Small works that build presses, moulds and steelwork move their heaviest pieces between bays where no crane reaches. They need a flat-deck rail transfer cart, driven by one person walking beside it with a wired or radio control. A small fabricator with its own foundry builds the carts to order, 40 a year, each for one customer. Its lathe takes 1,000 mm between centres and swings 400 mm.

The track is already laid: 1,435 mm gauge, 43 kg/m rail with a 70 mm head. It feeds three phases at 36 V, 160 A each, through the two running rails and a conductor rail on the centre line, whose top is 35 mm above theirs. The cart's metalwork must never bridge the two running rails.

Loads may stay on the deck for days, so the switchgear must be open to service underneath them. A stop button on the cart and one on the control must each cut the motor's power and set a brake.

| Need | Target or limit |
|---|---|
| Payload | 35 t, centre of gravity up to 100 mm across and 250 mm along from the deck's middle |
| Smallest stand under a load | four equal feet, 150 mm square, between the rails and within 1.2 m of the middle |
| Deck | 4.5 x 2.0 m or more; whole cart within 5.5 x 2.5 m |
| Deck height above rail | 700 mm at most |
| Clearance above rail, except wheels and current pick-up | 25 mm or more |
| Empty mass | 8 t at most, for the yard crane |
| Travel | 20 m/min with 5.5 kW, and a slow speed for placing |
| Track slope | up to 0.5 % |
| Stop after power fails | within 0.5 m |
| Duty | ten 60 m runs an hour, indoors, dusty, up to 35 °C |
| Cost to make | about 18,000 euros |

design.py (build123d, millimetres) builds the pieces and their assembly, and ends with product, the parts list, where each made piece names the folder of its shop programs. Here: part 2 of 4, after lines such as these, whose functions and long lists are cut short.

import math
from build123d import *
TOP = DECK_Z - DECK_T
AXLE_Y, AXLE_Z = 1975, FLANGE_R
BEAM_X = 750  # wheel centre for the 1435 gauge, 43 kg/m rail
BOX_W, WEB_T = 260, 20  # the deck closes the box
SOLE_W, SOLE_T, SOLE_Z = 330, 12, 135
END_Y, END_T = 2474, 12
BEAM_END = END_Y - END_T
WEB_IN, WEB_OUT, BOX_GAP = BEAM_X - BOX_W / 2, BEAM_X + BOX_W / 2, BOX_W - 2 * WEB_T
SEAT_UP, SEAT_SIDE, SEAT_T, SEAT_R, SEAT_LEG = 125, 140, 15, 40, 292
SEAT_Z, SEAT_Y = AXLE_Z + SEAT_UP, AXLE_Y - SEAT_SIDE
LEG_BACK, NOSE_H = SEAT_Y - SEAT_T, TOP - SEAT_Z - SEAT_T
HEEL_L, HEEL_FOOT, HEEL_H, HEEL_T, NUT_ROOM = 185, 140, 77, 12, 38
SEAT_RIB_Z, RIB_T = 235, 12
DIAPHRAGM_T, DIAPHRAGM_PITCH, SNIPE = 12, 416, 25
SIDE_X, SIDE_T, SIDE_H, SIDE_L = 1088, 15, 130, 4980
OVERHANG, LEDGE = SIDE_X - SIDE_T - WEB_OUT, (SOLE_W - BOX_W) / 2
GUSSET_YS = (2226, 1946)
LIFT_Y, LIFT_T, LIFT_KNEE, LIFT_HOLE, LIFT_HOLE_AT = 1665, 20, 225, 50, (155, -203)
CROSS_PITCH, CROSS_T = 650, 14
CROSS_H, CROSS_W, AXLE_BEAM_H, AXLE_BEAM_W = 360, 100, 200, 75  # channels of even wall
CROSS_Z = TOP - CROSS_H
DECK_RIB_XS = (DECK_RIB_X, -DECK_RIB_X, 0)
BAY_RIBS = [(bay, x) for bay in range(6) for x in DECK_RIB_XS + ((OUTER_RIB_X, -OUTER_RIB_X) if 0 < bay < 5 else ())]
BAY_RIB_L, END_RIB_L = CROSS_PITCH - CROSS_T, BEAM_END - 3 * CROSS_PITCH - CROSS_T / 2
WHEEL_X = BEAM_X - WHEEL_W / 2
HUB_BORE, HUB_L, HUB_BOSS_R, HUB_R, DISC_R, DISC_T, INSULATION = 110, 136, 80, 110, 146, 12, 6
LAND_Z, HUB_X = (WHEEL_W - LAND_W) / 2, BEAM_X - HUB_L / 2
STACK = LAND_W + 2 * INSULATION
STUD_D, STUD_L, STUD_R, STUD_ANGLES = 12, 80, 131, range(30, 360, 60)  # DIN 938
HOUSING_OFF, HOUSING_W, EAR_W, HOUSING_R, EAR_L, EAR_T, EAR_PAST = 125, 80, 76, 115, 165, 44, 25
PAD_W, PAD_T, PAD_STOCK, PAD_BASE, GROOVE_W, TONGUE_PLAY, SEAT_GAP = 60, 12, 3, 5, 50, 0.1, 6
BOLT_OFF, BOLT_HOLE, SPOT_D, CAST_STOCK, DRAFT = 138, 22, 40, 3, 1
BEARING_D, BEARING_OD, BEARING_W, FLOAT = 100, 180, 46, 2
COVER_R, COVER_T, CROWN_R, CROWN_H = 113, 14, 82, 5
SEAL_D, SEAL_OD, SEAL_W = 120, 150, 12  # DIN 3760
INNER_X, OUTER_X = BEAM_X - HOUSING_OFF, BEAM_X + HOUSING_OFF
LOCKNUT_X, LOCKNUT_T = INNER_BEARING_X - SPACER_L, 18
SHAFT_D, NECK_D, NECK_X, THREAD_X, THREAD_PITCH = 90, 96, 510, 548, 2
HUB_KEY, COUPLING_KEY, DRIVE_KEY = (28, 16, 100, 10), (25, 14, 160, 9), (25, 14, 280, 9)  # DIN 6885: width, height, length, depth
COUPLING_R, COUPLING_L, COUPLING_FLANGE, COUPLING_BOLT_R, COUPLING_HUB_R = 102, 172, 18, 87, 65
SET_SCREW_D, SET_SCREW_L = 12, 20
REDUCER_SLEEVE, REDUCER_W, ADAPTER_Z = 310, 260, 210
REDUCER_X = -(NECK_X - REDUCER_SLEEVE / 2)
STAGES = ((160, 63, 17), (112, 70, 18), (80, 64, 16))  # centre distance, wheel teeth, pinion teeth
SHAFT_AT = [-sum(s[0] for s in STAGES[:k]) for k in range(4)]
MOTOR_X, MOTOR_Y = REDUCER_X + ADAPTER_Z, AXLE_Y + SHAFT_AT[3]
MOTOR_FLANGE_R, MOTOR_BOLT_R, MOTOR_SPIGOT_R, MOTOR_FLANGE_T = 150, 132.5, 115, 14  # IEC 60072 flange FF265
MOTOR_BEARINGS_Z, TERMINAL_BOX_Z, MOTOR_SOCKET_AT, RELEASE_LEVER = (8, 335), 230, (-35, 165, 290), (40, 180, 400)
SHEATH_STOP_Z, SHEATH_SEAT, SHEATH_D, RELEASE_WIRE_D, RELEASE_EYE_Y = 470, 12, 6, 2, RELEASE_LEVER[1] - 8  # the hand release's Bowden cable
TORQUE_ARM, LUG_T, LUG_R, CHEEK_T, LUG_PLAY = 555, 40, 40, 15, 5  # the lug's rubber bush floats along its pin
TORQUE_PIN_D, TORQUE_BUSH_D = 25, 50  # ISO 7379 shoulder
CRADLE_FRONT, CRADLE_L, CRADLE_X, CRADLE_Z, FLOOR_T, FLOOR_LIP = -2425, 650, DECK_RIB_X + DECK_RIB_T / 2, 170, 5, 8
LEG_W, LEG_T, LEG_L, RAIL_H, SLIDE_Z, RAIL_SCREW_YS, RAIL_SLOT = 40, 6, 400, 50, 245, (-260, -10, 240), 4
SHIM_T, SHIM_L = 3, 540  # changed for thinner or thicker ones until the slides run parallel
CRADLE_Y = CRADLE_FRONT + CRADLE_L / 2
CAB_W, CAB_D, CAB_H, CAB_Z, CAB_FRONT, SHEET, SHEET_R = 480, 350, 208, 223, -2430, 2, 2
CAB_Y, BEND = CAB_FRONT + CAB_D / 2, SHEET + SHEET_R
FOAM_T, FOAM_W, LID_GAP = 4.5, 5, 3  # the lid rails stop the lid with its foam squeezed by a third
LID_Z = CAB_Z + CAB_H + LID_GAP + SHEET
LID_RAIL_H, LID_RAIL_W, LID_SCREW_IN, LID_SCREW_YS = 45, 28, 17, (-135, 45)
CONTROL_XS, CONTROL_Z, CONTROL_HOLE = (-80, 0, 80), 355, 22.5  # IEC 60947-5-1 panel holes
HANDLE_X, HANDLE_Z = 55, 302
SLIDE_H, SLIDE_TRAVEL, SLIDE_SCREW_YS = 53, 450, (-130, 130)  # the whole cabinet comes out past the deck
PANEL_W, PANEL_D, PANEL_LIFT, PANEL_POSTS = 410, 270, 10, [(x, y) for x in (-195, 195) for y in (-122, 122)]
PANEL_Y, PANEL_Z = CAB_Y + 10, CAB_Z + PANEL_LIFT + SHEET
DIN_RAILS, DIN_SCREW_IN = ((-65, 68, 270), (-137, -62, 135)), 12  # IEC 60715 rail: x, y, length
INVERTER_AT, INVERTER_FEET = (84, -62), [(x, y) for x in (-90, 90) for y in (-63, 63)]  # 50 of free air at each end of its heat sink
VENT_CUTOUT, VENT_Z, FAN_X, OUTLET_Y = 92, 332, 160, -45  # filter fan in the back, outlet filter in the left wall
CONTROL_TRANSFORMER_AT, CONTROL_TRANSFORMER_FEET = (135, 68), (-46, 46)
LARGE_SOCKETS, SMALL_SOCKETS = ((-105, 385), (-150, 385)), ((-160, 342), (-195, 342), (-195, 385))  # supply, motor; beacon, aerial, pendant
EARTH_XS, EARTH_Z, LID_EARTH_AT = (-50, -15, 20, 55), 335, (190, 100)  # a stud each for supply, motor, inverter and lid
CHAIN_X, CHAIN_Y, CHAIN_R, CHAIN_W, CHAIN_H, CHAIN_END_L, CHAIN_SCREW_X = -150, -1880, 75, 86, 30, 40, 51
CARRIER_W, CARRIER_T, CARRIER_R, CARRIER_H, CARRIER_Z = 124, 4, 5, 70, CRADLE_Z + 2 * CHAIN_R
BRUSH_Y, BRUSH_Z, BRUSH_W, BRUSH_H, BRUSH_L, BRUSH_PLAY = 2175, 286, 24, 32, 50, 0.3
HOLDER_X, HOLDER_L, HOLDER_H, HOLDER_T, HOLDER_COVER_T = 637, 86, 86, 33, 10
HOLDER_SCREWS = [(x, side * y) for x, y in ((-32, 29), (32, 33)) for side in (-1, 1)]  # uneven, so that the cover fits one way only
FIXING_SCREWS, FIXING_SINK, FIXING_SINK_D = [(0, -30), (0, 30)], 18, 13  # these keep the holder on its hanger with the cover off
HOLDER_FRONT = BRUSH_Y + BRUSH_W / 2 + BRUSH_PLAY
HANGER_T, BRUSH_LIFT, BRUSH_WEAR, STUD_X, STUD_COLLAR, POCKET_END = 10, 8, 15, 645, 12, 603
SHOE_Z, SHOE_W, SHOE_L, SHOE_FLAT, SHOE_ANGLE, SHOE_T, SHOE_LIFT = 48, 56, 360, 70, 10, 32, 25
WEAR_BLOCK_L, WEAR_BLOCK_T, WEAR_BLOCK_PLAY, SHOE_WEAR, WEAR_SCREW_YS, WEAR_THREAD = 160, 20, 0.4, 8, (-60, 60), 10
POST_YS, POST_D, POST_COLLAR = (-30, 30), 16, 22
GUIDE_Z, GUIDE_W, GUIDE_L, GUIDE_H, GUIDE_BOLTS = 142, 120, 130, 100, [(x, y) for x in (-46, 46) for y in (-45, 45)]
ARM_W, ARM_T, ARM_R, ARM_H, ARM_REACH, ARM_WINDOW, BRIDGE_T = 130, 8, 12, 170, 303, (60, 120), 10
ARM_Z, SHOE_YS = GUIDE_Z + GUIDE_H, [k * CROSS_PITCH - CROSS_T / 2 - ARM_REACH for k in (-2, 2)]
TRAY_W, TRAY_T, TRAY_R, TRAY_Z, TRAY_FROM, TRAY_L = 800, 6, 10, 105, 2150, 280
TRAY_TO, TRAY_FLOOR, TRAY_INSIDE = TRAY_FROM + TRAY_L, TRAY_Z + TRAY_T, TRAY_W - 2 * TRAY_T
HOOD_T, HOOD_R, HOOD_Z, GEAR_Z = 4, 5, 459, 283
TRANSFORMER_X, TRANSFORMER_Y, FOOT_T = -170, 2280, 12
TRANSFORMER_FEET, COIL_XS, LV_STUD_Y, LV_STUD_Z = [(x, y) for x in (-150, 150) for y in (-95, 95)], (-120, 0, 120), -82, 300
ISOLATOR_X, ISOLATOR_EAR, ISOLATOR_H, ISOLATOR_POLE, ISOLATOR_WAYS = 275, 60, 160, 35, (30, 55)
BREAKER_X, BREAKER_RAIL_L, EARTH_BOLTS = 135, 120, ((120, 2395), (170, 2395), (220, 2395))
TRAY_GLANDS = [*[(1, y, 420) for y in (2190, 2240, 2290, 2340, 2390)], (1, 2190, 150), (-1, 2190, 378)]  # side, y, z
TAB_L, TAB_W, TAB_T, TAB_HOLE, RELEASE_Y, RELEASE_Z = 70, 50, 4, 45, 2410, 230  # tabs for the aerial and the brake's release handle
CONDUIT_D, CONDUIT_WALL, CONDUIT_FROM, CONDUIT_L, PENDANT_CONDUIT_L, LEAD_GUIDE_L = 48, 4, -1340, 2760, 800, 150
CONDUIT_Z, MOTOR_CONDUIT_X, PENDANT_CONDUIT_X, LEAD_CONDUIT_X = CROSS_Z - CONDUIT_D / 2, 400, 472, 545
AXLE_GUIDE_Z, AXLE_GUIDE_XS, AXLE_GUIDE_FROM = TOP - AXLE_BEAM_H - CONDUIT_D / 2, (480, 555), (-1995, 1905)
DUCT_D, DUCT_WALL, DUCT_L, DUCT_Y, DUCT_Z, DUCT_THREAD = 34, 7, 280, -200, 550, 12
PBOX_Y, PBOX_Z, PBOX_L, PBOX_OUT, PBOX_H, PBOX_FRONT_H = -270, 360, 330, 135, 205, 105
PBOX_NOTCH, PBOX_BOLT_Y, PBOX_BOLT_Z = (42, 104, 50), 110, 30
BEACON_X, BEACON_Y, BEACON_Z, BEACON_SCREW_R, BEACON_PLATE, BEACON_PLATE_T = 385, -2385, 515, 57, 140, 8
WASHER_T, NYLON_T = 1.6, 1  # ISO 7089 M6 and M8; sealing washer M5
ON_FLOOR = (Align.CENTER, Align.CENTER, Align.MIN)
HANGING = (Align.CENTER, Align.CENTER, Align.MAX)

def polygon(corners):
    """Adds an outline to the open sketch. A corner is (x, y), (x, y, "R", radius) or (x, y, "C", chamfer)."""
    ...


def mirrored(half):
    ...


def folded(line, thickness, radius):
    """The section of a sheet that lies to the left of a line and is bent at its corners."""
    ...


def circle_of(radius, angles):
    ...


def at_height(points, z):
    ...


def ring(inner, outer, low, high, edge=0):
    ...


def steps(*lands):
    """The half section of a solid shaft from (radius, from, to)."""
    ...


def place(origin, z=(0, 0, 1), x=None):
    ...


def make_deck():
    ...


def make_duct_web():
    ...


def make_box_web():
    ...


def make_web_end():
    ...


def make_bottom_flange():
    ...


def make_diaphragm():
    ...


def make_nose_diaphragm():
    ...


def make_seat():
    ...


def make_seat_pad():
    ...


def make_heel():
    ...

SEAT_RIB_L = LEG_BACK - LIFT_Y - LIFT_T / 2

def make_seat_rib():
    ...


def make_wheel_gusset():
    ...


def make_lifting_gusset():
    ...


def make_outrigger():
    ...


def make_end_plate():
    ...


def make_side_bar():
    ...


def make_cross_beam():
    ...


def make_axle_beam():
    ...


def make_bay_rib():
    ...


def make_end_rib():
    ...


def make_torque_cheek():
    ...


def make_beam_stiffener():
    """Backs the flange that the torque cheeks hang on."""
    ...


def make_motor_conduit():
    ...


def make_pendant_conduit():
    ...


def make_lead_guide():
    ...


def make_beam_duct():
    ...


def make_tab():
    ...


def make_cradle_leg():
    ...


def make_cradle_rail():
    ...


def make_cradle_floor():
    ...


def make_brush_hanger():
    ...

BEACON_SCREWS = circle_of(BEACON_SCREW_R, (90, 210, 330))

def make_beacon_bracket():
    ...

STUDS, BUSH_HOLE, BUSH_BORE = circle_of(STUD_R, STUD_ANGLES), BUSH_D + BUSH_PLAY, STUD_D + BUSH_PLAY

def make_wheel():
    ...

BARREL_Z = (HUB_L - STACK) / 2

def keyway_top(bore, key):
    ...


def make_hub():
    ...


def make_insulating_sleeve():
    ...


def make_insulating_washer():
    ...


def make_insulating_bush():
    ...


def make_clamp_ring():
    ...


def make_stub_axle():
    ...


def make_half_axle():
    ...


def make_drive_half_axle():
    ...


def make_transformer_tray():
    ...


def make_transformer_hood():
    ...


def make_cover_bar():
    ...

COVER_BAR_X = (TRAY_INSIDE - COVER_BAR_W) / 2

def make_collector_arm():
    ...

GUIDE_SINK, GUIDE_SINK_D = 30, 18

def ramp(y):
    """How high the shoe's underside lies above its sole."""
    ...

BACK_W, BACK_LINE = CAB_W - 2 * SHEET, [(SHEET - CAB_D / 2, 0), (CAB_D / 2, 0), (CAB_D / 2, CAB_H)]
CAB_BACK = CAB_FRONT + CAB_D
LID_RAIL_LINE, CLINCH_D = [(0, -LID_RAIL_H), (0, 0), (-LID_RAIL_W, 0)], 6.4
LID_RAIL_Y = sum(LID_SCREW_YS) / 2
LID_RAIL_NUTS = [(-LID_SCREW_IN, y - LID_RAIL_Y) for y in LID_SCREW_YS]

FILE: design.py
LID_TAB_L, LID_TAB_NUTS = 40, [(-LID_SCREW_IN, 0)]
LID_RAIL_L = LID_SCREW_YS[1] - LID_SCREW_YS[0] + LID_TAB_L


def lid_rail(length, nuts):
    with BuildPart() as rail:
        with BuildSketch(Plane.XZ):
            polygon(folded(LID_RAIL_LINE, SHEET, SHEET_R))
        extrude(amount=length / 2, both=True)
        with Locations(*nuts):
            Hole(CLINCH_D / 2)
    return rail.part


def make_lid_rail():
    return lid_rail(LID_RAIL_L, LID_RAIL_NUTS)


def make_lid_tab():
    return lid_rail(LID_TAB_L, LID_TAB_NUTS)


PANEL_NUTS = [(x + side * (length / 2 - DIN_SCREW_IN), y) for x, y, length in DIN_RAILS for side in (-1, 1)]
PANEL_NUTS += [(CONTROL_TRANSFORMER_AT[0] + x, CONTROL_TRANSFORMER_AT[1]) for x in CONTROL_TRANSFORMER_FEET] + [(INVERTER_AT[0] + x, INVERTER_AT[1] + y) for x, y in INVERTER_FEET]


def make_gear_panel():
    with BuildPart() as panel:
        with BuildSketch():
            RectangleRounded(PANEL_W, PANEL_D, 4)
        extrude(amount=-SHEET)
        with Locations(*PANEL_POSTS):
            Hole(2.75)
        with Locations(*PANEL_NUTS):
            Hole(CLINCH_D / 2)
    return panel.part


PBOX_LINE = [(PBOX_OUT, PBOX_L / 2), (0, PBOX_L / 2), (0, -PBOX_L / 2), (PBOX_OUT, -PBOX_L / 2)]
PBOX_SIDE = [(BEND + 2, -PBOX_H), (PBOX_OUT, -PBOX_FRONT_H), (PBOX_OUT, 0), (PBOX_NOTCH[1], 0, "R", 5), (PBOX_NOTCH[1], -PBOX_NOTCH[2], "R", 25),
             (PBOX_NOTCH[0], -PBOX_NOTCH[2], "R", 25), (PBOX_NOTCH[0], 0, "R", 5)]


def make_pendant_box():
    with BuildPart() as box:
        with BuildSketch():
            polygon(folded(PBOX_LINE, SHEET, SHEET_R))
        extrude(amount=-PBOX_H)
        with BuildSketch(Plane.XZ):
            polygon([(0, 0), (0, -PBOX_H), *PBOX_SIDE])
        extrude(amount=PBOX_L, both=True, mode=Mode.INTERSECT)
        with Locations(*[place((0, side * PBOX_BOLT_Y, -PBOX_BOLT_Z), (1, 0, 0)) for side in (-1, 1)]):
            Hole(4.5, SHEET)
    return box.part


PBOX_FRONT_LINE, PBOX_FRONT_L = [PBOX_SIDE[0], PBOX_SIDE[1], PBOX_SIDE[2]], PBOX_L - 2 * SHEET


def make_pendant_box_front():
    with BuildPart() as front:  # the gap at the back wall drains the box
        with BuildSketch(Plane.XZ):
            polygon(folded(PBOX_FRONT_LINE, SHEET, SHEET_R))
        extrude(amount=PBOX_FRONT_L / 2, both=True)
    return front.part


# ---------------------------------------------------------------- bought: fasteners and machine elements

HEX = {6: (10, 4, 5.2), 8: (13, 5.3, 6.8), 10: (16, 6.4, 8.4), 12: (18, 7.5, 10.8), 20: (30, 12.5, 18)}  # across flats, head, nut


def hexagon(across, height, low=0):
    with BuildPart() as prism:
        with BuildSketch(Plane.XY.offset(low)):
            RegularPolygon(across / 2, 6, major_radius=False)
        extrude(amount=height)
    return prism.part


def turned(section):
    with BuildPart() as body:
        with BuildSketch(Plane.XZ):
            polygon(section)
        revolve(axis=Axis.Z)
    return body.part


def hex_bolt(size, length):
    with BuildPart() as bolt:
        add(hexagon(*HEX[size][:2]))
        Cylinder(size / 2, length, align=HANGING)
    return bolt.part


def hex_nut(size, collar=0):
    with BuildPart() as nut:
        add(hexagon(HEX[size][0], HEX[size][2]))
        Cylinder(HEX[size][0] / 2 - 0.6, HEX[size][2] + collar, align=ON_FLOOR)
        Hole(size / 2)
    return nut.part


def socket_screw(size, length, head, height, key, edge=0.5):
    with BuildPart() as screw:
        add(turned([(0, -length), (size / 2, -length), (size / 2, 0), (head / 2, 0), (head / 2, height, "R", edge), (0, height)]))
        add(hexagon(key, height, height / 2), mode=Mode.SUBTRACT)
    return screw.part


def sunk_screw(size, length, head, key):
    with BuildPart() as screw:
        add(turned([(0, -length), (size / 2, -length), (size / 2, (size - head) / 2), (head / 2, 0), (0, 0)]))
        add(hexagon(key, 0.4 * size, -0.4 * size), mode=Mode.SUBTRACT)
    return screw.part


def washer(size, outside, thickness=WASHER_T):
    return turned(ring(size / 2 + 0.2, outside / 2, 0, thickness))


CHEEK_X, TORQUE_WASHER_T, TORQUE_THREAD = LUG_T / 2 + LUG_PLAY + CHEEK_T, 3, 27


def make_torque_pin():
    with BuildPart() as pin:
        add(turned(steps((10, -2 * CHEEK_X - TORQUE_THREAD, -2 * CHEEK_X), (TORQUE_PIN_D / 2 - 0.02, -2 * CHEEK_X, 0), (18, 0, 18))))
        add(hexagon(12, 10, 8), mode=Mode.SUBTRACT)
    return pin.part


def make_torque_bush():
    return turned(ring(TORQUE_PIN_D / 2 + 0.02, TORQUE_BUSH_D / 2, -LUG_T / 2, LUG_T / 2, 1))


def make_clinch_nut():
    return turned([(2.5, -0.9), (CLINCH_D / 2, -0.9), (CLINCH_D / 2, 0), (4.35, 0), (4.35, 2), (2.5, 2)])


def make_grease_nipple():
    with BuildPart() as nipple:
        add(turned([(0, -5), (3, -5), (3, 0), (2.2, 0), (2.2, 5), (3.25, 6.5), (2, 9), (0, 9)]))
        add(hexagon(7, 3))
    return nipple.part


def make_relief_valve():
    with BuildPart() as valve:
        add(turned([(0, -5), (3, -5), (3, 0), (2.5, 0), (2.5, 7, "R", 1), (0, 7)]))
        add(hexagon(8, 4))
    return valve.part


def parallel_key(key):
    with BuildPart() as bar:
        with BuildSketch():
            SlotOverall(key[2], key[0])
        extrude(amount=key[1])
    return bar.part


def bearing_inner(bore, outside, width):
    """The inner ring with the band that its rolling elements sweep."""
    land, track, side = bore / 2 + (outside - bore) * 0.15, outside / 2 - (outside - bore) * 0.11, width * 0.15
    return turned([(bore / 2, 0, "C", 2), (land, 0), (land, side), (track, side), (track, width - side), (land, width - side), (land, width), (bore / 2, width, "C", 2)])


def bearing_outer(bore, outside, width):
    land, track, side = outside / 2 - (outside - bore) * 0.15, outside / 2 - (outside - bore) * 0.11 + 0.03, width * 0.15 - 0.05
    return turned([(land, 0), (outside / 2, 0, "C", 1.5), (outside / 2, width, "C", 1.5), (land, width), (land, width - side), (track, width - side), (track, side), (land, side)])


def make_lip_seal():
    lip, case = SEAL_D / 2, SEAL_OD / 2
    return turned([(lip + 2, 0), (lip + 2, -4), (lip, -7), (lip, -8), (lip + 2, -10), (lip + 5, -10), (lip + 5, -3), (case - 3, -3),
                   (case - 3, -SEAL_W), (case, -SEAL_W, "C", 0.8), (case, 0, "C", 0.8)])


def make_locknut():
    with BuildPart() as nut:
        add(turned([(BEARING_D / 2, 0), (60, 0), (65, 3), (65, LOCKNUT_T), (BEARING_D / 2, LOCKNUT_T)]))
        with PolarLocations(65, 4):
            Box(8, 10, LOCKNUT_T, align=ON_FLOOR, mode=Mode.SUBTRACT)
    return nut.part


COUPLING_BOLTS, COUPLING_SCREW_Z = circle_of(COUPLING_BOLT_R, range(30, 360, 60)), 150


def make_coupling_half():
    with BuildPart() as half:
        add(turned([(SHAFT_D / 2 - 0.01, 0), (COUPLING_R, 0), (COUPLING_R, COUPLING_FLANGE, "C", 1), (74, COUPLING_FLANGE, "R", 2), (74, 110, "C", 3),
                    (COUPLING_HUB_R, 110), (COUPLING_HUB_R, COUPLING_L, "C", 2), (SHAFT_D / 2 - 0.01, COUPLING_L, "C", 1)]))
        Box(keyway_top(SHAFT_D, COUPLING_KEY), COUPLING_KEY[0], COUPLING_L, align=(Align.MIN, Align.CENTER, Align.MIN), mode=Mode.SUBTRACT)
        with Locations(*COUPLING_BOLTS):
            Hole(5.1)
        with Locations(place((-COUPLING_HUB_R, 0, COUPLING_SCREW_Z), (-1, 0, 0))):
            Hole(SET_SCREW_D / 2, COUPLING_HUB_R - SHAFT_D / 2 + 2)
    return half.part


COLLAR_R, COLLAR_T = 62.5, 22


def make_shaft_collar():
    with BuildPart() as collar:
        add(turned(ring(SHAFT_D / 2 + 0.03, COLLAR_R, 0, COLLAR_T, 1)))
        with Locations(place((-COLLAR_R, 0, COLLAR_T / 2), (-1, 0, 0))):
            Hole(SET_SCREW_D / 2, COLLAR_R - SHAFT_D / 2 + 2)
    return collar.part


# ---------------------------------------------------------------- bought: reducer and brake motor

JOURNALS = (60, 30, 22.5, 17.5)
GEAR_FACES = ((-112, 14), (24, 108), (-40, 14))
MOTOR_BOLTS = circle_of(MOTOR_BOLT_R, range(45, 360, 90))


def pitch_radii(stage):
    distance, wheel, pinion = STAGES[stage]
    return [distance * teeth / (wheel + pinion) - 0.2 for teeth in (wheel, pinion)]


def case_outline(wall):
    """Adds the case's side view to the open sketch, so far outside its oil room."""
    big, small, span = 134 + wall, 88 + wall, -SHAFT_AT[3]
    lean = math.asin((big - small) / span)
    Circle(big)
    with Locations((-span, 0)):
        Circle(small)
    Polygon(*[(x - r * math.sin(lean), side * r * math.cos(lean)) for x, r, side in ((0, big, 1), (-span, small, 1), (-span, small, -1), (0, big, -1))], align=None)


def make_reducer_case():
    half, input_x = REDUCER_W / 2, SHAFT_AT[3]
    with BuildPart() as case:
        with BuildSketch():
            case_outline(12)
        extrude(amount=half, both=True)
        fillet(edges().group_by(Axis.Z)[0] + edges().group_by(Axis.Z)[-1], 10)
        with Locations((-154, 0)):  # split flange
            Box(632, 24, REDUCER_W + 16)
        with BuildSketch():  # torque lug
            with Locations((-TORQUE_ARM + 60, 0)):
                SlotCenterToCenter(120, 2 * LUG_R)
        extrude(amount=LUG_T / 2, both=True)
        for x, radius in zip(SHAFT_AT, (92, 58, 42, 36)):  # bearing bosses
            with Locations((x, 0)):
                Cylinder(radius, REDUCER_W + 34)
        with Locations((input_x, 0)):  # motor adapter
            add(turned(steps((70, half - 5, ADAPTER_Z - 18), (MOTOR_FLANGE_R, ADAPTER_Z - 18, ADAPTER_Z))))
        with Locations(place((-60, 130, 0), (0, 1, 0)), place((-60, -122, 0), (0, -1, 0))):  # breather and drain plug
            add(hexagon(22, 20))
        with BuildSketch():
            case_outline(0)
        extrude(amount=half - 12, both=True, mode=Mode.SUBTRACT)
        Hole(JOURNALS[0] + 0.04)
        for x, radius in zip(SHAFT_AT[1:], JOURNALS[1:]):
            with Locations((x, 0)):
                Hole(radius + 0.04, half + 8.1)
        with Locations((input_x, 0)):
            add(turned(steps((30.04, half - 12, ADAPTER_Z - 5), (MOTOR_SPIGOT_R + 0.02, ADAPTER_Z - 5, ADAPTER_Z))), mode=Mode.SUBTRACT)
        with Locations(*[(input_x + x, y, ADAPTER_Z) for x, y in MOTOR_BOLTS]):
            Hole(6, 18)
        with Locations((-TORQUE_ARM, 0)):
            Hole(TORQUE_BUSH_D / 2)
    return case.part


def make_output_wheel():
    end, wall = REDUCER_SLEEVE / 2, REDUCER_W / 2 - 12.1
    with BuildPart() as wheel:
        add(turned(steps((JOURNALS[0], -end, -wall), (68, -wall, GEAR_FACES[0][0]), (pitch_radii(0)[0], *GEAR_FACES[0]),
                         (68, GEAR_FACES[0][1], wall), (JOURNALS[0], wall, end))))
        add(turned([(0, -end), (SHAFT_D / 2 + 1.2, -end), (SHAFT_D / 2 + 0.02, 1.2 - end), (SHAFT_D / 2 + 0.02, end), (0, end)]), mode=Mode.SUBTRACT)
        Box(DRIVE_KEY[0], keyway_top(SHAFT_D, DRIVE_KEY), REDUCER_SLEEVE, align=(Align.CENTER, Align.MIN, Align.CENTER), mode=Mode.SUBTRACT)
    return wheel.part


def layshaft(number):
    with BuildPart() as shaft:
        Cylinder(JOURNALS[number], REDUCER_W + 16)
        for radius, (low, high) in ((pitch_radii(number - 1)[1], GEAR_FACES[number - 1]), (pitch_radii(number)[0], GEAR_FACES[number])):
            with Locations((0, 0, low)):
                Cylinder(radius, high - low, align=ON_FLOOR)
    return shaft.part


def make_input_pinion():
    end, wall = REDUCER_W / 2 + 8, REDUCER_W / 2 - 12
    with BuildPart() as pinion:
        add(turned(steps((JOURNALS[3], -end, GEAR_FACES[2][0] - 5), (pitch_radii(2)[1], GEAR_FACES[2][0] - 5, wall - 6), (38, wall - 6, wall - 0.05),
                         (30, wall - 0.05, ADAPTER_Z - 6))))
        with Locations((0, 0, ADAPTER_Z)):
            Hole(19.01, 82)
            Box(10, 22.3, 82, align=(Align.CENTER, Align.MIN, Align.MAX), mode=Mode.SUBTRACT)
    return pinion.part


def make_motor_frame():
    with BuildPart() as frame:
        add(turned([(21, -4), (MOTOR_SPIGOT_R, -4), (MOTOR_SPIGOT_R, 0), (MOTOR_FLANGE_R, 0), (MOTOR_FLANGE_R, MOTOR_FLANGE_T), (95, MOTOR_FLANGE_T),
                    (95, 40), (115, 60), (115, 346), (123, 346), (123, 362), (21, 362), (21, 358), (45, 358), (45, 335), (55, 335), (55, 345), (105, 345), (105, 64), (85, 44),
                    (85, 22), (55, 22), (55, 31), (45, 31), (45, 8), (21, 8)]))
        with Locations((0, 0, 75)):
            for angle in (0, 15, 30, 60, 120, 150, 165, 180, 195, 210, 240, 255, 270, 285, 300, 330, 345):  # cooling fins
                with PolarLocations(123, 1, angle):
                    Box(20, 5, 270, align=ON_FLOOR)
        with Locations((0, 148, TERMINAL_BOX_Z)):
            Box(120, 80, 120)
        with Locations(MOTOR_SOCKET_AT):
            Hole(12.5, 12)  # M25 x 1.5
        with Locations(*MOTOR_BOLTS):
            Hole(7.25, MOTOR_FLANGE_T)
    return frame.part


def make_motor_stator():
    return turned([(74, 100), (79, 100), (79, 66, "R", 8), (100, 66, "R", 8), (100, 100), (104.95, 100), (104.95, 280), (100, 280),
                   (100, 318, "R", 8), (79, 318, "R", 8), (79, 280), (74, 280)])


def make_motor_rotor():
    with BuildPart() as rotor:
        add(turned(steps((19, -80, -4), (20, -4, 31), (25, 31, 88), (70, 88, 100), (73.6, 100, 280), (70, 280, 292), (25, 292, 335), (20, 335, 490))))
        with BuildSketch(Plane.XZ.offset(-14)):  # key 10 x 8
            with Locations((0, -42)):
                SlotOverall(66, 10, rotation=90)
        extrude(amount=-8)
    return rotor.part


def make_brake_disc():
    return turned([(20, 364), (45, 364), (45, 362.1), (78, 362.1), (78, 373.9), (32, 373.9), (32, 392), (20, 392)])


def make_brake_magnet():
    with BuildPart() as brake:
        add(turned([(36, 374), (96, 374), (96, 384), (93, 384), (93, 385), (96, 385), (96, 428, "C", 3), (36, 428)]))
        with at_height(circle_of(87, (90, 210, 330)), 362):
            Cylinder(7, 12, align=ON_FLOOR)
        with Locations(RELEASE_LEVER):
            Box(15, 100, 8, align=(Align.CENTER, Align.MAX, Align.CENTER))
    return brake.part


def make_motor_fan():
    with BuildPart() as fan:
        add(turned([(20, 458), (110, 458), (110, 462), (28, 462), (28, 490), (20, 490)]))
        with Locations((0, 0, 462)):
            with PolarLocations(75, 9):
                Box(68, 3, 30, align=ON_FLOOR)
    return fan.part


def make_fan_cowl():
    with BuildPart() as cowl:
        with Locations((*RELEASE_LEVER[:2], SHEATH_STOP_Z)):  # the Bowden sheath bears in this lug
            Box(16, 60, 2 * SHEATH_SEAT, align=(Align.CENTER, Align.MAX, Align.CENTER))
        Cylinder(134, 510, align=ON_FLOOR, mode=Mode.SUBTRACT)
        with Locations((RELEASE_LEVER[0], RELEASE_EYE_Y, SHEATH_STOP_Z + SHEATH_SEAT)):
            CounterBoreHole(RELEASE_WIRE_D / 2 + 0.25, SHEATH_D / 2 + 0.1, SHEATH_SEAT)
        add(turned([*folded([(135, 320), (135, 510), (0, 510)], 2, 18)]))
        with Locations((0, 0, 510)):
            with PolarLocations(68, 24):
                Box(70, 7, 6, mode=Mode.SUBTRACT)
        with Locations(RELEASE_LEVER):
            Box(17, 70, 16, align=(Align.CENTER, Align.MAX, Align.CENTER), mode=Mode.SUBTRACT)
    return cowl.part


# ---------------------------------------------------------------- bought: electrics

def make_transformer_core():
    with BuildPart() as core:
        Box(305, 70, 320, align=ON_FLOOR)
        with Locations((-60, 0, 65), (60, 0, 65)):
            Box(55, 70, 190, align=ON_FLOOR, mode=Mode.SUBTRACT)
        with at_height([(0, -40), (0, 40)], 0), Locations((0, 0, 0), (0, 0, 260)):  # yoke clamps
            Box(360, 10, 60, align=ON_FLOOR)
        with Locations((-150, 0), (150, 0)):
            Box(50, 230, FOOT_T, align=ON_FLOOR)
        with Locations(*TRANSFORMER_FEET):
            Hole(6)  # M12
    return core.part


def make_transformer_coil():
    with BuildPart() as coil:
        with BuildSketch():
            RectangleRounded(116, 140, 25)
            Rectangle(65, 70, mode=Mode.SUBTRACT)
        extrude(amount=180)
    return coil.part


def make_terminal_board():
    with BuildPart() as board:
        with Locations((0, -45, 270)):
            Box(380, 25, 60, align=(Align.CENTER, Align.MAX, Align.MIN))
        with Locations((-215, -45, 270)):  # shrouded 380 V terminals
            Box(50, 45, 60, align=(Align.CENTER, Align.MAX, Align.MIN))
        with Locations(*[place((x, LV_STUD_Y, LV_STUD_Z), (0, -1, 0)) for x in COIL_XS]):
            Cylinder(10, 12, align=HANGING)
            Hole(4, 14)
    return board.part


SPINDLE, SPINDLE_TIP = 8, TRAY_L - HOOD_T - 2


def make_isolator():
    with BuildPart() as isolator:
        Box(3 * ISOLATOR_POLE, ISOLATOR_H, 86, align=ON_FLOOR)
        Box(2 * ISOLATOR_EAR + 16, 24, 6, align=ON_FLOOR)
        Box(70, 70, 116, align=ON_FLOOR)
        Box(SPINDLE, SPINDLE, SPINDLE_TIP, align=ON_FLOOR)
        with Locations((-ISOLATOR_EAR, 0), (ISOLATOR_EAR, 0)):
            Hole(2.75)
        with Locations(*[place((pole * ISOLATOR_POLE, end * ISOLATOR_H / 2, z), (0, 1, 0)) for pole in (-1, 0, 1) for end in (-1, 1) for z in ISOLATOR_WAYS]):
            Hole(7.5, 12)
    return isolator.part


LUG_PALM, LUG_REACH, LEAD_D = 4, 50, 14


def cable_lug(stud):
    with BuildPart() as lug:
        with BuildSketch():
            polygon([(-11, -10, "R", 6), (22, -10), (22, 10), (-11, 10, "R", 6)])
        extrude(amount=LUG_PALM)
        with Locations(place((17, 0, LEAD_D / 2 + 1), (1, 0, 0))):
            Cylinder(LEAD_D / 2 + 0.5, LUG_REACH - 17, align=ON_FLOOR)
        Hole(stud / 2 + 0.25)
    return lug.part


EARTH_PALM, EARTH_REACH, EARTH_WIRE = 2, 26, 4.5


def make_earth_lug():
    with BuildPart() as lug:
        with BuildSketch():
            polygon([(-8, -7.5, "R", 7), (15, -7.5, "C", 4), (15, 7.5, "C", 4), (-8, 7.5, "R", 7)])
        extrude(amount=EARTH_PALM)
        with Locations(place((13, 0, EARTH_WIRE / 2 + 1), (1, 0, 0))):
            Cylinder(EARTH_WIRE / 2 + 0.5, EARTH_REACH - 13, align=ON_FLOOR)
        Hole(4.25)
    return lug.part


STUD_SHOULDER = BRUSH_W / 2 + BRUSH_PLAY + HOLDER_COVER_T + 8


def make_brush():
    with BuildPart() as brush:
        Box(BRUSH_L, BRUSH_H, BRUSH_W, align=(Align.MAX, Align.CENTER, Align.CENTER))
        with Locations((STUD_X - WHEEL_X, 0)):
            add(turned(steps((STUD_COLLAR / 2, 0, STUD_SHOULDER), (4, STUD_SHOULDER, STUD_SHOULDER + 14))))
    return brush.part


def make_wear_block():
    with BuildPart() as block:
        with BuildSketch(Plane.YZ):
            polygon(mirrored([(SHOE_FLAT / 2, 0), (WEAR_BLOCK_L / 2, ramp(WEAR_BLOCK_L / 2)), (WEAR_BLOCK_L / 2, WEAR_BLOCK_T, "C", 1)]))
        extrude(amount=SHOE_W / 2, both=True)
        with at_height([(0, y) for y in WEAR_SCREW_YS], WEAR_BLOCK_T):
            Hole(3, WEAR_THREAD)  # M6
    return block.part


CHAIN_EAR = 5


def make_chain_end():
    with BuildPart() as end:
        Box(CHAIN_W, CHAIN_END_L, CHAIN_H, align=ON_FLOOR)
        Box(2 * CHAIN_SCREW_X + 14, CHAIN_END_L, CHAIN_EAR, align=ON_FLOOR)
        with Locations((0, 0, CHAIN_H / 2)):
            Box(CHAIN_W - 16, CHAIN_END_L, CHAIN_H - 2 * CHAIN_EAR, mode=Mode.SUBTRACT)
        with Locations((-CHAIN_SCREW_X, 0), (CHAIN_SCREW_X, 0)):
            Hole(2.75)
    return end.part


def make_slide_outer():
    with BuildPart() as outer:
        with BuildSketch(Plane.XZ):
            polygon([(0, -SLIDE_H / 2, "R", 3), (0, SLIDE_H / 2, "R", 3), (-16, SLIDE_H / 2, "R", 3), (-16, 17), (-13, 17), (-13, 21), (-7, 21),
                     (-7, -21), (-13, -21), (-13, -17), (-16, -17), (-16, -SLIDE_H / 2, "R", 3)])
        extrude(amount=CRADLE_L / 2, both=True)
        with Locations((-7, CRADLE_L / 2), (-7, -CRADLE_L / 2 + 20)):  # end stops
            Box(2.5, 10, 10, align=(Align.MAX, Align.MAX, Align.CENTER))
        with Locations(*[place((0, y, 0), (1, 0, 0)) for y in RAIL_SCREW_YS]):
            Hole(3, 7)
    return outer.part


def make_slide_inner():
    length, front = CRADLE_L - 10, -CRADLE_L / 2
    with BuildPart() as inner:
        with BuildSketch(Plane.XZ.offset(-front)):
            polygon([(-19, -16), (-12.9, -16), (-12.9, -20.9), (-7.1, -20.9), (-7.1, 20.9), (-12.9, 20.9), (-12.9, 16), (-19, 16)])
        extrude(amount=-length)
        with Locations((-7, front)):
            Box(3, SLIDE_TRAVEL + 20, 11, align=(Align.MAX, Align.MIN, Align.CENTER), mode=Mode.SUBTRACT)
        with Locations(*[place((-19, y + CAB_Y - CRADLE_Y, 0), (1, 0, 0)) for y in SLIDE_SCREW_YS]):
            Hole(3, 8)
    return inner.part


def make_slide_lever():
    with BuildPart() as lever:
        with BuildSketch(Plane.YZ):
            polygon([(0, -9), (0, 9), (-20, 9), (-44, 12, "R", 9), (-44, -12, "R", 9), (-20, -9)])
        extrude(amount=6, both=True)
    return lever.part


def make_handle():
    with BuildPart() as handle:
        with BuildLine(Plane.XZ) as bow:
            FilletPolyline((-HANDLE_X, 0), (-HANDLE_X, 30), (HANDLE_X, 30), (HANDLE_X, 0), radius=12)
        with BuildSketch():
            with Locations((-HANDLE_X, 0)):
                Circle(5)
        sweep(path=bow.line)
        with Locations((-HANDLE_X, 0), (HANDLE_X, 0)):
            Cylinder(7, 4, align=ON_FLOOR)
            Hole(2.5, 11)
    return handle.part


TAG_T, NECK_L = 1, 14


def make_legend_tag():
    with BuildPart() as tag:
        with BuildSketch():
            polygon(mirrored([(14, 36, "R", 2), (14, -14, "R", 13)]))
        extrude(amount=TAG_T)
        Hole(CONTROL_HOLE / 2)
    return tag.part


def operator_head(profile):
    return turned([(0, -NECK_L), (11, -NECK_L), (11, 0), (14.5, 0), *profile])


def make_pilot_lamp():
    return operator_head([(14.5, 15, "R", 6), (0, 16)])


def make_selector():
    with BuildPart() as selector:
        add(operator_head([(14.5, 10, "C", 2), (0, 10)]))
        with BuildSketch(Plane.XY.offset(10)):
            SlotOverall(26, 8, rotation=60)
        extrude(amount=16)
    return selector.part


def make_stop_button():
    return operator_head([(14.5, 12), (11, 14), (11, 20), (20, 22), (20, 33, "R", 6), (0, 36)])


def make_isolator_handle():
    with BuildPart() as handle:
        add(operator_head([(33, 0), (33, 8, "C", 2), (20, 8), (20, 18), (0, 18)]))
        with BuildSketch(Plane.XY.offset(18)):
            SlotOverall(66, 16, rotation=90)
        extrude(amount=20)
        with Locations((0, 0, -2)):
            Box(SPINDLE + 0.3, SPINDLE + 0.3, NECK_L, align=HANGING, mode=Mode.SUBTRACT)
        with Locations(place((0, 22, 28), (1, 0, 0))):
            Hole(4)  # for a padlock
    return handle.part


BLOCK_L = 42


def make_contact_block():
    with BuildPart() as block:
        Cylinder(15, 12, align=ON_FLOOR)
        with Locations((0, 0, 12)):
            Box(30, 36, BLOCK_L - 12, align=ON_FLOOR)
        Hole(11, 13)
    return block.part


GLAND_L = 28


def gland(thread, cable):
    with BuildPart() as body:
        add(turned([(cable / 2, -9), (thread / 2, -9), (thread / 2, 0), (thread / 2 + 1.5, 0), (thread / 2 + 1.5, GLAND_L, "R", 4), (cable / 2, GLAND_L)]))
        add(hexagon(thread + 5, 5))
        add(hexagon(thread + 5, 12, 10))
        Hole(cable / 2)
    return body.part


def make_aerial_gland():
    with BuildPart() as body:
        with Locations((0, 0, 5)):
            add(gland(16, 5))
        add(hexagon(30, 5))
        Cylinder(12.5, 9, align=HANGING)
        Hole(2.5)
    return body.part


def gland_nut(thread):
    with BuildPart() as nut:
        add(hexagon(thread + 6, 5))
        Hole(thread / 2)
    return nut.part


def end_bush(diameter, wall):
    bore = diameter / 2 - wall
    return turned([(bore - 1.5, -8), (bore, -8, "C", 0.8), (bore, 0), (diameter / 2 - 1, 0), (diameter / 2 - 1, 3, "R", 1), (bore - 1.5, 3, "R", 2)])


LARGE_PLUG, SMALL_PLUG, PENDANT_PLUG, SOCKET_FLANGE, SOCKET_L = (25, 15, 72), (16, 7, 56), (16, 10, 72), 4, 18  # thread, cable, length


def socket(thread):
    with BuildPart() as body:
        add(turned(steps((thread / 2, -9, SOCKET_L))))
        add(hexagon(thread + 5, SOCKET_FLANGE))
        with Locations((0, 0, SOCKET_L)):
            Hole(thread / 2 - 3, 10)
            with Locations((0, thread / 2 - 3)):  # key
                Box(3, 3, 10, align=HANGING)
    return body.part


def plug(thread, cable, length):
    outside, inside = thread / 2 + 4, thread / 2
    return turned([(inside, SOCKET_FLANGE), (outside, SOCKET_FLANGE, "C", 1), (outside, SOCKET_L + 6, "C", 1), (inside + 1, SOCKET_L + 6), (inside + 1, length - 12),
                   (cable / 2 + 2, length), (cable / 2, length), (cable / 2, length - 20), (0, length - 20), (0, SOCKET_L + 1), (inside, SOCKET_L + 1)])


def make_aerial():
    return turned([(0, -9), (8, -9), (8, 0), (11, 0), (11, 12), (5, 18), (4, 170, "R", 3), (0, 170)])


def make_release_handle():
    with BuildPart() as handle:
        add(turned(steps((5, -30, -9), (8, -9, 0), (12, 0, 8), (5, 8, 40))))
        with BuildSketch(Plane.XY.offset(40)):
            SlotOverall(70, 18, rotation=90)
        extrude(amount=14)
    return handle.part


def din_rail(length):
    with BuildPart() as rail:
        with BuildSketch(Plane.YZ):
            polygon(mirrored([(13.5, 0), (13.5, 6.5), (17.5, 6.5), (17.5, 7.5), (12.5, 7.5), (12.5, 1)]))
        extrude(amount=length / 2, both=True)
        with Locations((DIN_SCREW_IN - length / 2, 0), (length / 2 - DIN_SCREW_IN, 0)):
            Hole(2.75)
    return rail.part


# Switchgear: mount (the cabinet's two rails, the transformer box's rail, the panel), x, width, length, height of its terminals, height, terminals a side
SWITCHGEAR = {
    "Terminal strip-1": (0, -52, 126, 56, 42, 48, 18), "Radio receiver-1": (0, 61, 96, 90, 42, 62, 6), "Brake rectifier-1": (0, 122, 24, 70, 40, 58, 2),
    "Control breaker-1": (1, -48, 36, 82, 52, 72, 2), "Contactor-1": (1, -5, 45, 78, 66, 92, 5), "Contactor-2": (1, 43, 45, 78, 66, 92, 5),
    "Main breaker-1": (2, 0, 72, 82, 52, 72, 3), "Inverter-1": (3, 0, 207, 109, 110, 154, 7)}


def terminal(name, pole, side):
    _, _, width, length, shoulder, _, poles = SWITCHGEAR[name]
    return ((pole + 0.5) / poles - 0.5) * width, side * (length / 2 - 7), shoulder


def switchgear(name, toggle=False):
    _, _, width, length, shoulder, height, poles = SWITCHGEAR[name]
    with BuildPart() as device:
        with BuildSketch(Plane.YZ):
            polygon(mirrored([(17.5, 7.5), (17.5, 6.5), (16.5, 6.5), (16.5, 4), (length / 2, 4), (length / 2, shoulder), (length / 2 - 16, shoulder), (length / 2 - 16, height)]))
        extrude(amount=width / 2, both=True)
        for pole in range(poles):
            with Locations(terminal(name, pole, -1), terminal(name, pole, 1)):
                Hole(2.5, 1)
        with Locations((0, 4, height)):
            Box(width - 6, 8, 12 if toggle else 2, align=ON_FLOOR)
    return device.part


def make_inverter():
    _, _, width, length, *_ = SWITCHGEAR["Inverter-1"]
    with BuildPart() as inverter:
        add(switchgear("Inverter-1"))
        Box(width, length, 10, align=ON_FLOOR)
        Box(width, length + 31, 2, align=ON_FLOOR)
        with Locations((0, 0, 8)), GridLocations(0, 8, 1, 10):  # air ways of the heat sink
            Box(width, 5, 50, align=ON_FLOOR, mode=Mode.SUBTRACT)
        with Locations(*INVERTER_FEET):
            Hole(2.75)
    return inverter.part


def cabinet_vent(depth):
    """A louvred frame that snaps into its square cut-out; z points out of the cabinet."""
    body = VENT_CUTOUT - 0.4
    with BuildPart() as vent:
        with BuildSketch():
            RectangleRounded(105, 105, 4)
        extrude(amount=5)
        Box(body, body, depth, align=HANGING)
        with BuildSketch(Plane.XZ):  # barbs
            polygon(mirrored([(body / 2, -SHEET - 6), (VENT_CUTOUT / 2 + 0.5, -SHEET - 0.1)]))
        extrude(amount=10, both=True)
        Box(body - 3, body - 3, depth, align=HANGING, mode=Mode.SUBTRACT)
        with GridLocations(0, 10, 1, 9):
            Box(body - 6, 6, 10, mode=Mode.SUBTRACT)
    return vent.part


def make_outlet_filter():
    return cabinet_vent(20)

def make_filter_fan():
    depth = 45
    with BuildPart() as fan:
        add(cabinet_vent(depth))
        with Locations((0, 0, -depth)):
            Cylinder(17, 25, align=ON_FLOOR)
            with PolarLocations(0, 2, 45, 180):
                Box(125, 4, 3, align=ON_FLOOR)
    return fan.part


def make_control_transformer():
    with BuildPart() as transformer:
        Box(108, 60, 2, align=ON_FLOOR)
        Box(78, 42, 72, align=ON_FLOOR)
        with Locations((0, 0, 16)):
            Box(52, 78, 42, align=ON_FLOOR)
        with Locations((0, -30, 58), (0, 30, 58)):
            Box(44, 14, 18, align=ON_FLOOR)
        with Locations(*[(x, 0) for x in CONTROL_TRANSFORMER_FEET]):
            Hole(2.75)
    return transformer.part


def make_lid_seal():
    with BuildPart() as seal:
        with BuildSketch():
            RectangleRounded(BACK_W + 2 * FOAM_W, CAB_D - 2 * SHEET + 2 * FOAM_W, SHEET_R + FOAM_W)
            RectangleRounded(BACK_W, CAB_D - 2 * SHEET, SHEET_R, mode=Mode.SUBTRACT)
        extrude(amount=-FOAM_T)
    return seal.part


def make_beacon_base():
    with BuildPart() as base:
        add(turned([(0, 0), (66, 0), (66, 6), (50, 6), (50, 45), (47, 45), (47, 49), (45, 49), (45, 51), (47, 51), (47, 54), (0, 54)]))
        with Locations(*[(x, -y) for x, y in BEACON_SCREWS]):
            Hole(3.3)
    return base.part


def make_beacon_dome():
    return turned([(47, 45), (50, 45), (48, 153, "R", 14), (0, 153), (0, 150), (45, 150, "R", 11), (47, 54), (47, 51), (45, 51), (45, 49), (47, 49)])


PENDANT_W, PENDANT_H, PENDANT_L = 60, 50, 220


def make_pendant():
    with BuildPart() as pendant:
        Box(PENDANT_W, PENDANT_L, PENDANT_H, align=ON_FLOOR)
        fillet(edges(), 8)
        with at_height([(0, y) for y in (-30, 15, 60)], PENDANT_H):  # start, forward, reverse
            Cylinder(11, 5, align=ON_FLOOR)
        with Locations((0, -78, PENDANT_H)):  # stop
            Cylinder(15, 12, align=ON_FLOOR)
        with Locations(place((0, -PENDANT_L / 2, PENDANT_H / 2), (0, -1, 0))):
            Cone(13, 8, 22, align=ON_FLOOR)
    return pendant.part


# ---------------------------------------------------------------- places

SIDES = (1, -1)
CORNERS = [(sx, sy) for sy in (-1, 1) for sx in SIDES]  # idle right, idle left, driven right, driven left
HOUSINGS = [(sx, sy, x) for sx, sy in CORNERS for x in (INNER_X, OUTER_X)]
SEAL_FACES = ((INNER_X, 1), (OUTER_X, -1), (INNER_X, -1))
CROSS_BACKS = {k: k * CROSS_PITCH - CROSS_T / 2 for k in range(-3, 4)}
FORWARD, BACKWARD, DOWN = (0, -1, 0), (0, 1, 0), (0, 0, -1)


def along(x, y, z, way=1):
    """An upright plate along the track."""
    return place((x, y, z), (way, 0, 0), (0, way, 0))


def across(x, y, z, way=1):
    """An upright plate across the track."""
    return place((x, y, z), (0, -way, 0), (way, 0, 0))


def on_axle(sx, sy, x, way=1):
    """z runs outward along the axle, or inward; x points up."""
    return place((sx * x, sy * AXLE_Y, AXLE_Z), (sx * way, 0, 0), (0, 0, 1))


def on_face(sx, sy, x, way):
    return on_axle(sx, sy, x + way * HOUSING_W / 2, way)


def in_wheel(sx, sy, z):
    """Along the hub, from its outboard end."""
    return on_axle(sx, sy, HUB_X + HUB_L - z, -1)


def seals_at(sx, sy):
    """The inner housing's inboard seal has its lip outward, so that spent grease leaves there, away from the brush."""
    seats = [on_face(sx, sy, *face) * Pos(0, 0, COVER_T) for face in SEAL_FACES]
    return [*seats[:2], seats[2] * Pos(0, 0, -SEAL_W) * Rot(180, 0, 0)]


def housing_at(sx, sy, x):
    return along(sx * x, sy * AXLE_Y, AXLE_Z, -sy)


def open_side(sx, x):
    """The side from which a housing's nuts are reached."""
    return sx if x == OUTER_X else -sx


def holder_at(sx, sy, x, y):
    """x runs toward the wheel, z toward the cart's end."""
    return place((sx * x, sy * y, BRUSH_Z), (0, sy, 0), (sx, 0, 0))


def on_hood(x):
    """z stands out of the transformer box's back wall, y points up."""
    return across(x, TRAY_FROM + HOOD_T, GEAR_Z, -1)


def switchgear_at(name):
    mount, x = SWITCHGEAR[name][:2]
    return [*RAILS, PANEL * Pos(INVERTER_AT)][mount] * Pos(x, 0)


REDUCER, MOTOR = along(REDUCER_X, AXLE_Y, AXLE_Z), along(MOTOR_X, MOTOR_Y, AXLE_Z)
CABINET, PANEL, TRANSFORMER = Pos(0, CAB_Y, CAB_Z), Pos(0, PANEL_Y, PANEL_Z), Pos(TRANSFORMER_X, TRANSFORMER_Y, TRAY_FLOOR) * Rot(0, 0, 180)
RAILS = [*[PANEL * Pos(x, y) for x, y, _ in DIN_RAILS], on_hood(BREAKER_X)]
PAD_SEATS = [place((-BOLT_OFF, SEAT_UP, 0), FORWARD), place((SEAT_SIDE, -BOLT_OFF, 0), (-1, 0, 0))]
CONTROLS = [place((x, CAB_FRONT, CONTROL_Z), FORWARD) for x in CONTROL_XS]
SLIDES = [Pos(sx * (CRADLE_X - SHIM_T), CRADLE_Y, SLIDE_Z) * Rot(0, 90 - 90 * sx, 0) for sx in SIDES]
LID_RAILS = [Pos(sx * (CAB_W / 2 - SHEET), CAB_Y + LID_RAIL_Y, LID_Z - SHEET) * Rot(0, 0, 90 - 90 * sx) for sx in SIDES]
LID_TAB = Pos(0, CAB_FRONT + SHEET, LID_Z - SHEET) * Rot(0, 0, -90)
BEACON = place((BEACON_X, BEACON_Y, BEACON_Z), DOWN)
HOLDERS = [holder_at(*c, HOLDER_X, HOLDER_FRONT) for c in CORNERS]
BRUSH_LUGS = [holder_at(*c, STUD_X, BRUSH_Y + STUD_SHOULDER) * Rot(0, 0, 180) for c in CORNERS]
FIXING_SEATS = [holder * Pos(*p, -FIXING_SINK) for holder in HOLDERS for p in FIXING_SCREWS]
HOLDER_SEATS = [holder * Pos(*p, HOLDER_COVER_T) for holder in HOLDERS for p in HOLDER_SCREWS]
GUIDE_SEATS = [place((x, shoe + y, GUIDE_Z + GUIDE_SINK), DOWN) for shoe in SHOE_YS for x, y in GUIDE_BOLTS]
LV_LUGS = [TRANSFORMER * place((x, LV_STUD_Y, LV_STUD_Z), FORWARD, DOWN) for x in COIL_XS]
SHOE_LUGS = [Pos(0, shoe + POST_YS[0], ARM_Z + BRIDGE_T) for shoe in SHOE_YS]
CONDUITS = [*[((x, CONDUIT_FROM, CONDUIT_Z), CONDUIT_L) for x in (MOTOR_CONDUIT_X, LEAD_CONDUIT_X)],
            *[((sx * PENDANT_CONDUIT_X, CONDUIT_FROM, CONDUIT_Z), PENDANT_CONDUIT_L) for sx in SIDES],
            ((PENDANT_CONDUIT_X, CONDUIT_FROM + CONDUIT_L - LEAD_GUIDE_L, CONDUIT_Z), LEAD_GUIDE_L),
            *[((sx * AXLE_GUIDE_XS[0], AXLE_GUIDE_FROM[0], AXLE_GUIDE_Z), LEAD_GUIDE_L) for sx in SIDES],
            *[((x, AXLE_GUIDE_FROM[1], AXLE_GUIDE_Z), LEAD_GUIDE_L) for x in AXLE_GUIDE_XS]]
DUCT_MOUTHS, DUCT_TAILS = ([place((sx * (BEAM_X + way * DUCT_L / 2), DUCT_Y, DUCT_Z), (sx * way, 0, 0)) for sx in SIDES] for way in (1, -1))
TRAY_ENTRIES = [place((side * TRAY_W / 2, y, z), (side, 0, 0)) for side, y, z in TRAY_GLANDS]
TRAY_COVER = across(0, TRAY_TO, GEAR_Z) * Pos(0, 0, -SHEET)
ISOLATOR_HANDLE = across(ISOLATOR_X, TRAY_TO + SHEET, GEAR_Z, -1)
EARTH_LUGS = [Pos(x, y, TRAY_FLOOR) * Rot(0, 0, -90) for x, y in EARTH_BOLTS]
TABS = [Pos(SIDE_T - SIDE_X, DUCT_Y, TOP - SIDE_H), across(TRAY_W / 2, RELEASE_Y, RELEASE_Z)]
AERIAL, RELEASE = (tab * place((TAB_HOLE, 0, 0), DOWN) for tab in TABS)
RELEASE_LINE = MOTOR * Pos(RELEASE_LEVER[0], RELEASE_EYE_Y)
LARGE_SEATS = [*[place((x, CAB_BACK, z), BACKWARD) for x, z in LARGE_SOCKETS], MOTOR * Pos(MOTOR_SOCKET_AT)]
SUPPLY_INLET, DRIVE_OUTLET, MOTOR_INLET = LARGE_SEATS
SMALL_SEATS = [place((x, CAB_BACK, z), BACKWARD) for x, z in SMALL_SOCKETS]
CHAIN_ENDS = [Pos(CHAIN_X, CHAIN_Y, z) for z in (CARRIER_Z, CRADLE_Z)]
LID, FAN = Pos(0, CAB_Y, LID_Z), place((FAN_X, CAB_BACK, VENT_Z), BACKWARD)
EARTH_STUDS = [*[place((x, CAB_BACK, EARTH_Z), FORWARD) for x in EARTH_XS], LID * place((*LID_EARTH_AT, 0), DOWN)]
BEHIND_SEAT = Pos(0, 0, -EAR_T - SEAT_GAP - SEAT_T) * Rot(180, 0, 0)
PBOX = Pos(WEB_OUT, PBOX_Y, PBOX_Z)
PBOX_SLOPE = math.atan2(PBOX_H - PBOX_FRONT_H, PBOX_OUT - PBOX_SIDE[0][0])
PENDANT_UP = ((PENDANT_H - 8 + SHEET) * math.sin(PBOX_SLOPE) + 8 + SHEET - PBOX_SIDE[0][0]) / math.cos(PBOX_SLOPE) + PENDANT_W / 2 - 8
PENDANT = PBOX * Pos(PBOX_SIDE[0][0], 40, -PBOX_H) * Rot(0, -math.degrees(PBOX_SLOPE), 0) * Pos(PENDANT_UP, 0, SHEET)


def behind(seat, wall):
    """Where the locknut of a fitting sits."""
    return seat * Pos(0, 0, -wall) * Rot(180, 0, 0)


def times(piece, places):
    return [where * piece for where in places]


if __name__ == "__main__":
    bolt_m8x16, button_m6x8 = hex_bolt(8, 16), socket_screw(6, 8, 10.5, 3.3, 4, 2.8)
    nut_m8, nut_m10, nut_m12, nut_m20 = hex_nut(8, 2.4), hex_nut(10, 3), hex_nut(12, 3.6), hex_nut(20, 6)
    set_screw = turned(ring(0, SET_SCREW_D / 2, -SET_SCREW_L, 0))
    button_m5x8, button_m5x10 = socket_screw(5, 8, 9.5, 2.75, 3, 2.4), socket_screw(5, 10, 9.5, 2.75, 3, 2.4)
    assembly = Compound(children=[
        Pos(0, 0, TOP) * make_deck(),  # Deck-1
        *times(make_duct_web(), [along(x, 0, TOP) for x in (WEB_IN + WEB_T / 2, -WEB_IN - WEB_T / 2, WEB_T / 2 - WEB_OUT)]),  # Duct web
        along(WEB_OUT - WEB_T / 2, 0, TOP) * make_box_web(),  # Box web-1
        along(WEB_OUT - WEB_T / 2, 0, TOP) * make_web_end(),  # Web end-1
        *times(make_bottom_flange(), [Pos(sx * BEAM_X, 0, SOLE_Z) * Rot(0, 0, 90) for sx in SIDES]),  # Bottom flange
        *times(make_diaphragm(), [across(sx * BEAM_X, k * DIAPHRAGM_PITCH, TOP) for sx in SIDES for k in range(-4, 5)]),  # Diaphragm
        *times(make_nose_diaphragm(), [across(sx * BEAM_X, sy * GUSSET_YS[0], TOP) for sx, sy in CORNERS]),  # Nose diaphragm
        *times(make_seat(), [place((sx * BEAM_X, sy * SEAT_Y, SEAT_Z), x=(-sy, 0, 0)) for sx, sy in CORNERS]),  # Seat
        *times(make_seat_pad(), [housing_at(*h) * seat for h in HOUSINGS for seat in PAD_SEATS]),  # Seat pad
        *times(make_heel(), [along(sx * BEAM_X + s * (BOX_W - HEEL_T) / 2, sy * LEG_BACK, SOLE_Z, -sy) for sx, sy in CORNERS for s in SIDES]),  # Heel
        *times(make_seat_rib(), [Pos(sx * (WEB_OUT + LEDGE / 2), sy * (LEG_BACK - SEAT_RIB_L / 2), SEAT_RIB_Z) for sx, sy in CORNERS]),  # Seat rib
        *times(make_wheel_gusset(), [across(sx * WEB_OUT, sy * y, TOP, sx) for sx, sy in CORNERS for y in GUSSET_YS]),  # Wheel gusset
        *times(make_lifting_gusset(), [across(sx * WEB_OUT, sy * LIFT_Y, TOP, sx) for sx, sy in CORNERS]),  # Lifting gusset
        *times(make_outrigger(), [across(sx * WEB_OUT, k * DIAPHRAGM_PITCH, TOP, sx) for sx in SIDES for k in range(-3, 4)]),  # Outrigger
        *times(make_end_plate(), [across(0, sy * (END_Y - END_T / 2), TOP) for sy in (-1, 1)]),  # End plate
        *times(make_side_bar(), [Pos(sx * (SIDE_X - SIDE_T / 2), 0, TOP - SIDE_H / 2) for sx in SIDES]),  # Side bar
        *times(make_axle_beam(), [place((0, CROSS_BACKS[k], TOP - AXLE_BEAM_H / 2), BACKWARD) for k in (-3, 3)]),  # Axle beam
        *times(make_cross_beam(), [place((0, CROSS_BACKS[k], TOP - CROSS_H / 2), BACKWARD) for k in range(-2, 3)]),  # Cross beam
        *times(make_bay_rib(), [along(x, CROSS_BACKS[bay - 3] + CROSS_T, TOP) for bay, x in BAY_RIBS]),  # Bay rib
        *times(make_end_rib(), [along(x, y, TOP) for y in (-BEAM_END, BEAM_END - END_RIB_L) for x in DECK_RIB_XS]),  # End rib
        *times(make_torque_cheek(), [along(REDUCER_X + s * (CHEEK_X - CHEEK_T / 2), CROSS_BACKS[2], CROSS_Z) for s in SIDES]),  # Torque cheek
        along(REDUCER_X, CROSS_BACKS[2] + CROSS_T, CROSS_Z + CROSS_T) * make_beam_stiffener(),  # Beam stiffener-1
        *times(make_motor_conduit(), [place(start, BACKWARD) for start, _ in CONDUITS[:2]]),  # Motor conduit
        *times(make_pendant_conduit(), [place(start, BACKWARD) for start, _ in CONDUITS[2:4]]),  # Pendant conduit
        *times(make_lead_guide(), [place(start, BACKWARD) for start, _ in CONDUITS[4:]]),  # Lead guide
        *times(make_beam_duct(), [mouth * Pos(0, 0, -DUCT_L) for mouth in DUCT_MOUTHS]),  # Beam duct
        *times(make_tab(), TABS),  # Tab
        *times(make_cradle_leg(), [Pos(sx * CRADLE_X, CRADLE_Y + sy * CRADLE_L / 2, CRADLE_Z) * Rot(0, 0, a) for (sx, sy), a in zip(CORNERS, (0, 90, 270, 180))]),  # Cradle leg
        *times(make_cradle_rail(), [along(sx * (CRADLE_X + LEG_T / 2), CRADLE_Y, SLIDE_Z) for sx in SIDES]),  # Cradle rail
        Pos(0, CRADLE_Y, CRADLE_Z - FLOOR_T) * make_cradle_floor(),  # Cradle floor-1
        *times(make_brush_hanger(), [across(sx * HOLDER_X, sy * (HOLDER_FRONT - HOLDER_T - HANGER_T / 2), BRUSH_Z, sx) for sx, sy in CORNERS]),  # Brush hanger
        Pos(BEACON_X, BEACON_Y, BEACON_Z) * make_beacon_bracket(),  # Beacon bracket-1
        *times(make_collector_arm(), [Pos(0, shoe, ARM_Z) for shoe in SHOE_YS]),  # Collector arm
        Pos(0, TRAY_FROM, TRAY_Z) * make_transformer_tray(),  # Transformer tray-1
        Pos(0, TRAY_FROM, TRAY_FLOOR) * make_transformer_hood(),  # Transformer hood-1
        *times(make_cover_bar(), [across(sx * COVER_BAR_X, TRAY_TO, GEAR_Z) for sx in SIDES]),  # Cover bar

        *times(make_stub_axle(), [on_axle(*c, 0) for c in CORNERS[:2]]),  # Stub axle
        on_axle(*CORNERS[2], 0) * make_half_axle(),  # Half axle-1
        on_axle(*CORNERS[3], 0) * make_drive_half_axle(),  # Drive half axle-1
        *times(make_wheel(), [on_axle(*c, WHEEL_X) for c in CORNERS]),  # Wheel
        *times(make_hub(), [in_wheel(*c, 0) for c in CORNERS]),  # Hub
        *times(make_insulating_sleeve(), [in_wheel(*c, BARREL_Z) for c in CORNERS]),  # Insulating sleeve
        *times(make_insulating_washer(), [in_wheel(*c, BARREL_Z + z) for c in CORNERS for z in (0, STACK - INSULATION)]),  # Insulating washer
        *times(make_insulating_bush(), [in_wheel(*c, BARREL_Z) * Pos(*p) for c in CORNERS for p in STUDS]),  # Insulating bush
        *times(make_clamp_ring(), [in_wheel(*c, BARREL_Z + STACK) for c in CORNERS]),  # Clamp ring
        *times(turned(ring(0, STUD_D / 2, -DISC_T, STUD_L, 1)), [in_wheel(*c, BARREL_Z) * Pos(*p) for c in CORNERS for p in STUDS]),  # Wheel stud
        *times(nut_m12, [in_wheel(*c, BARREL_Z + STACK + DISC_T) * Pos(*p) for c in CORNERS for p in STUDS]),  # Wheel nut
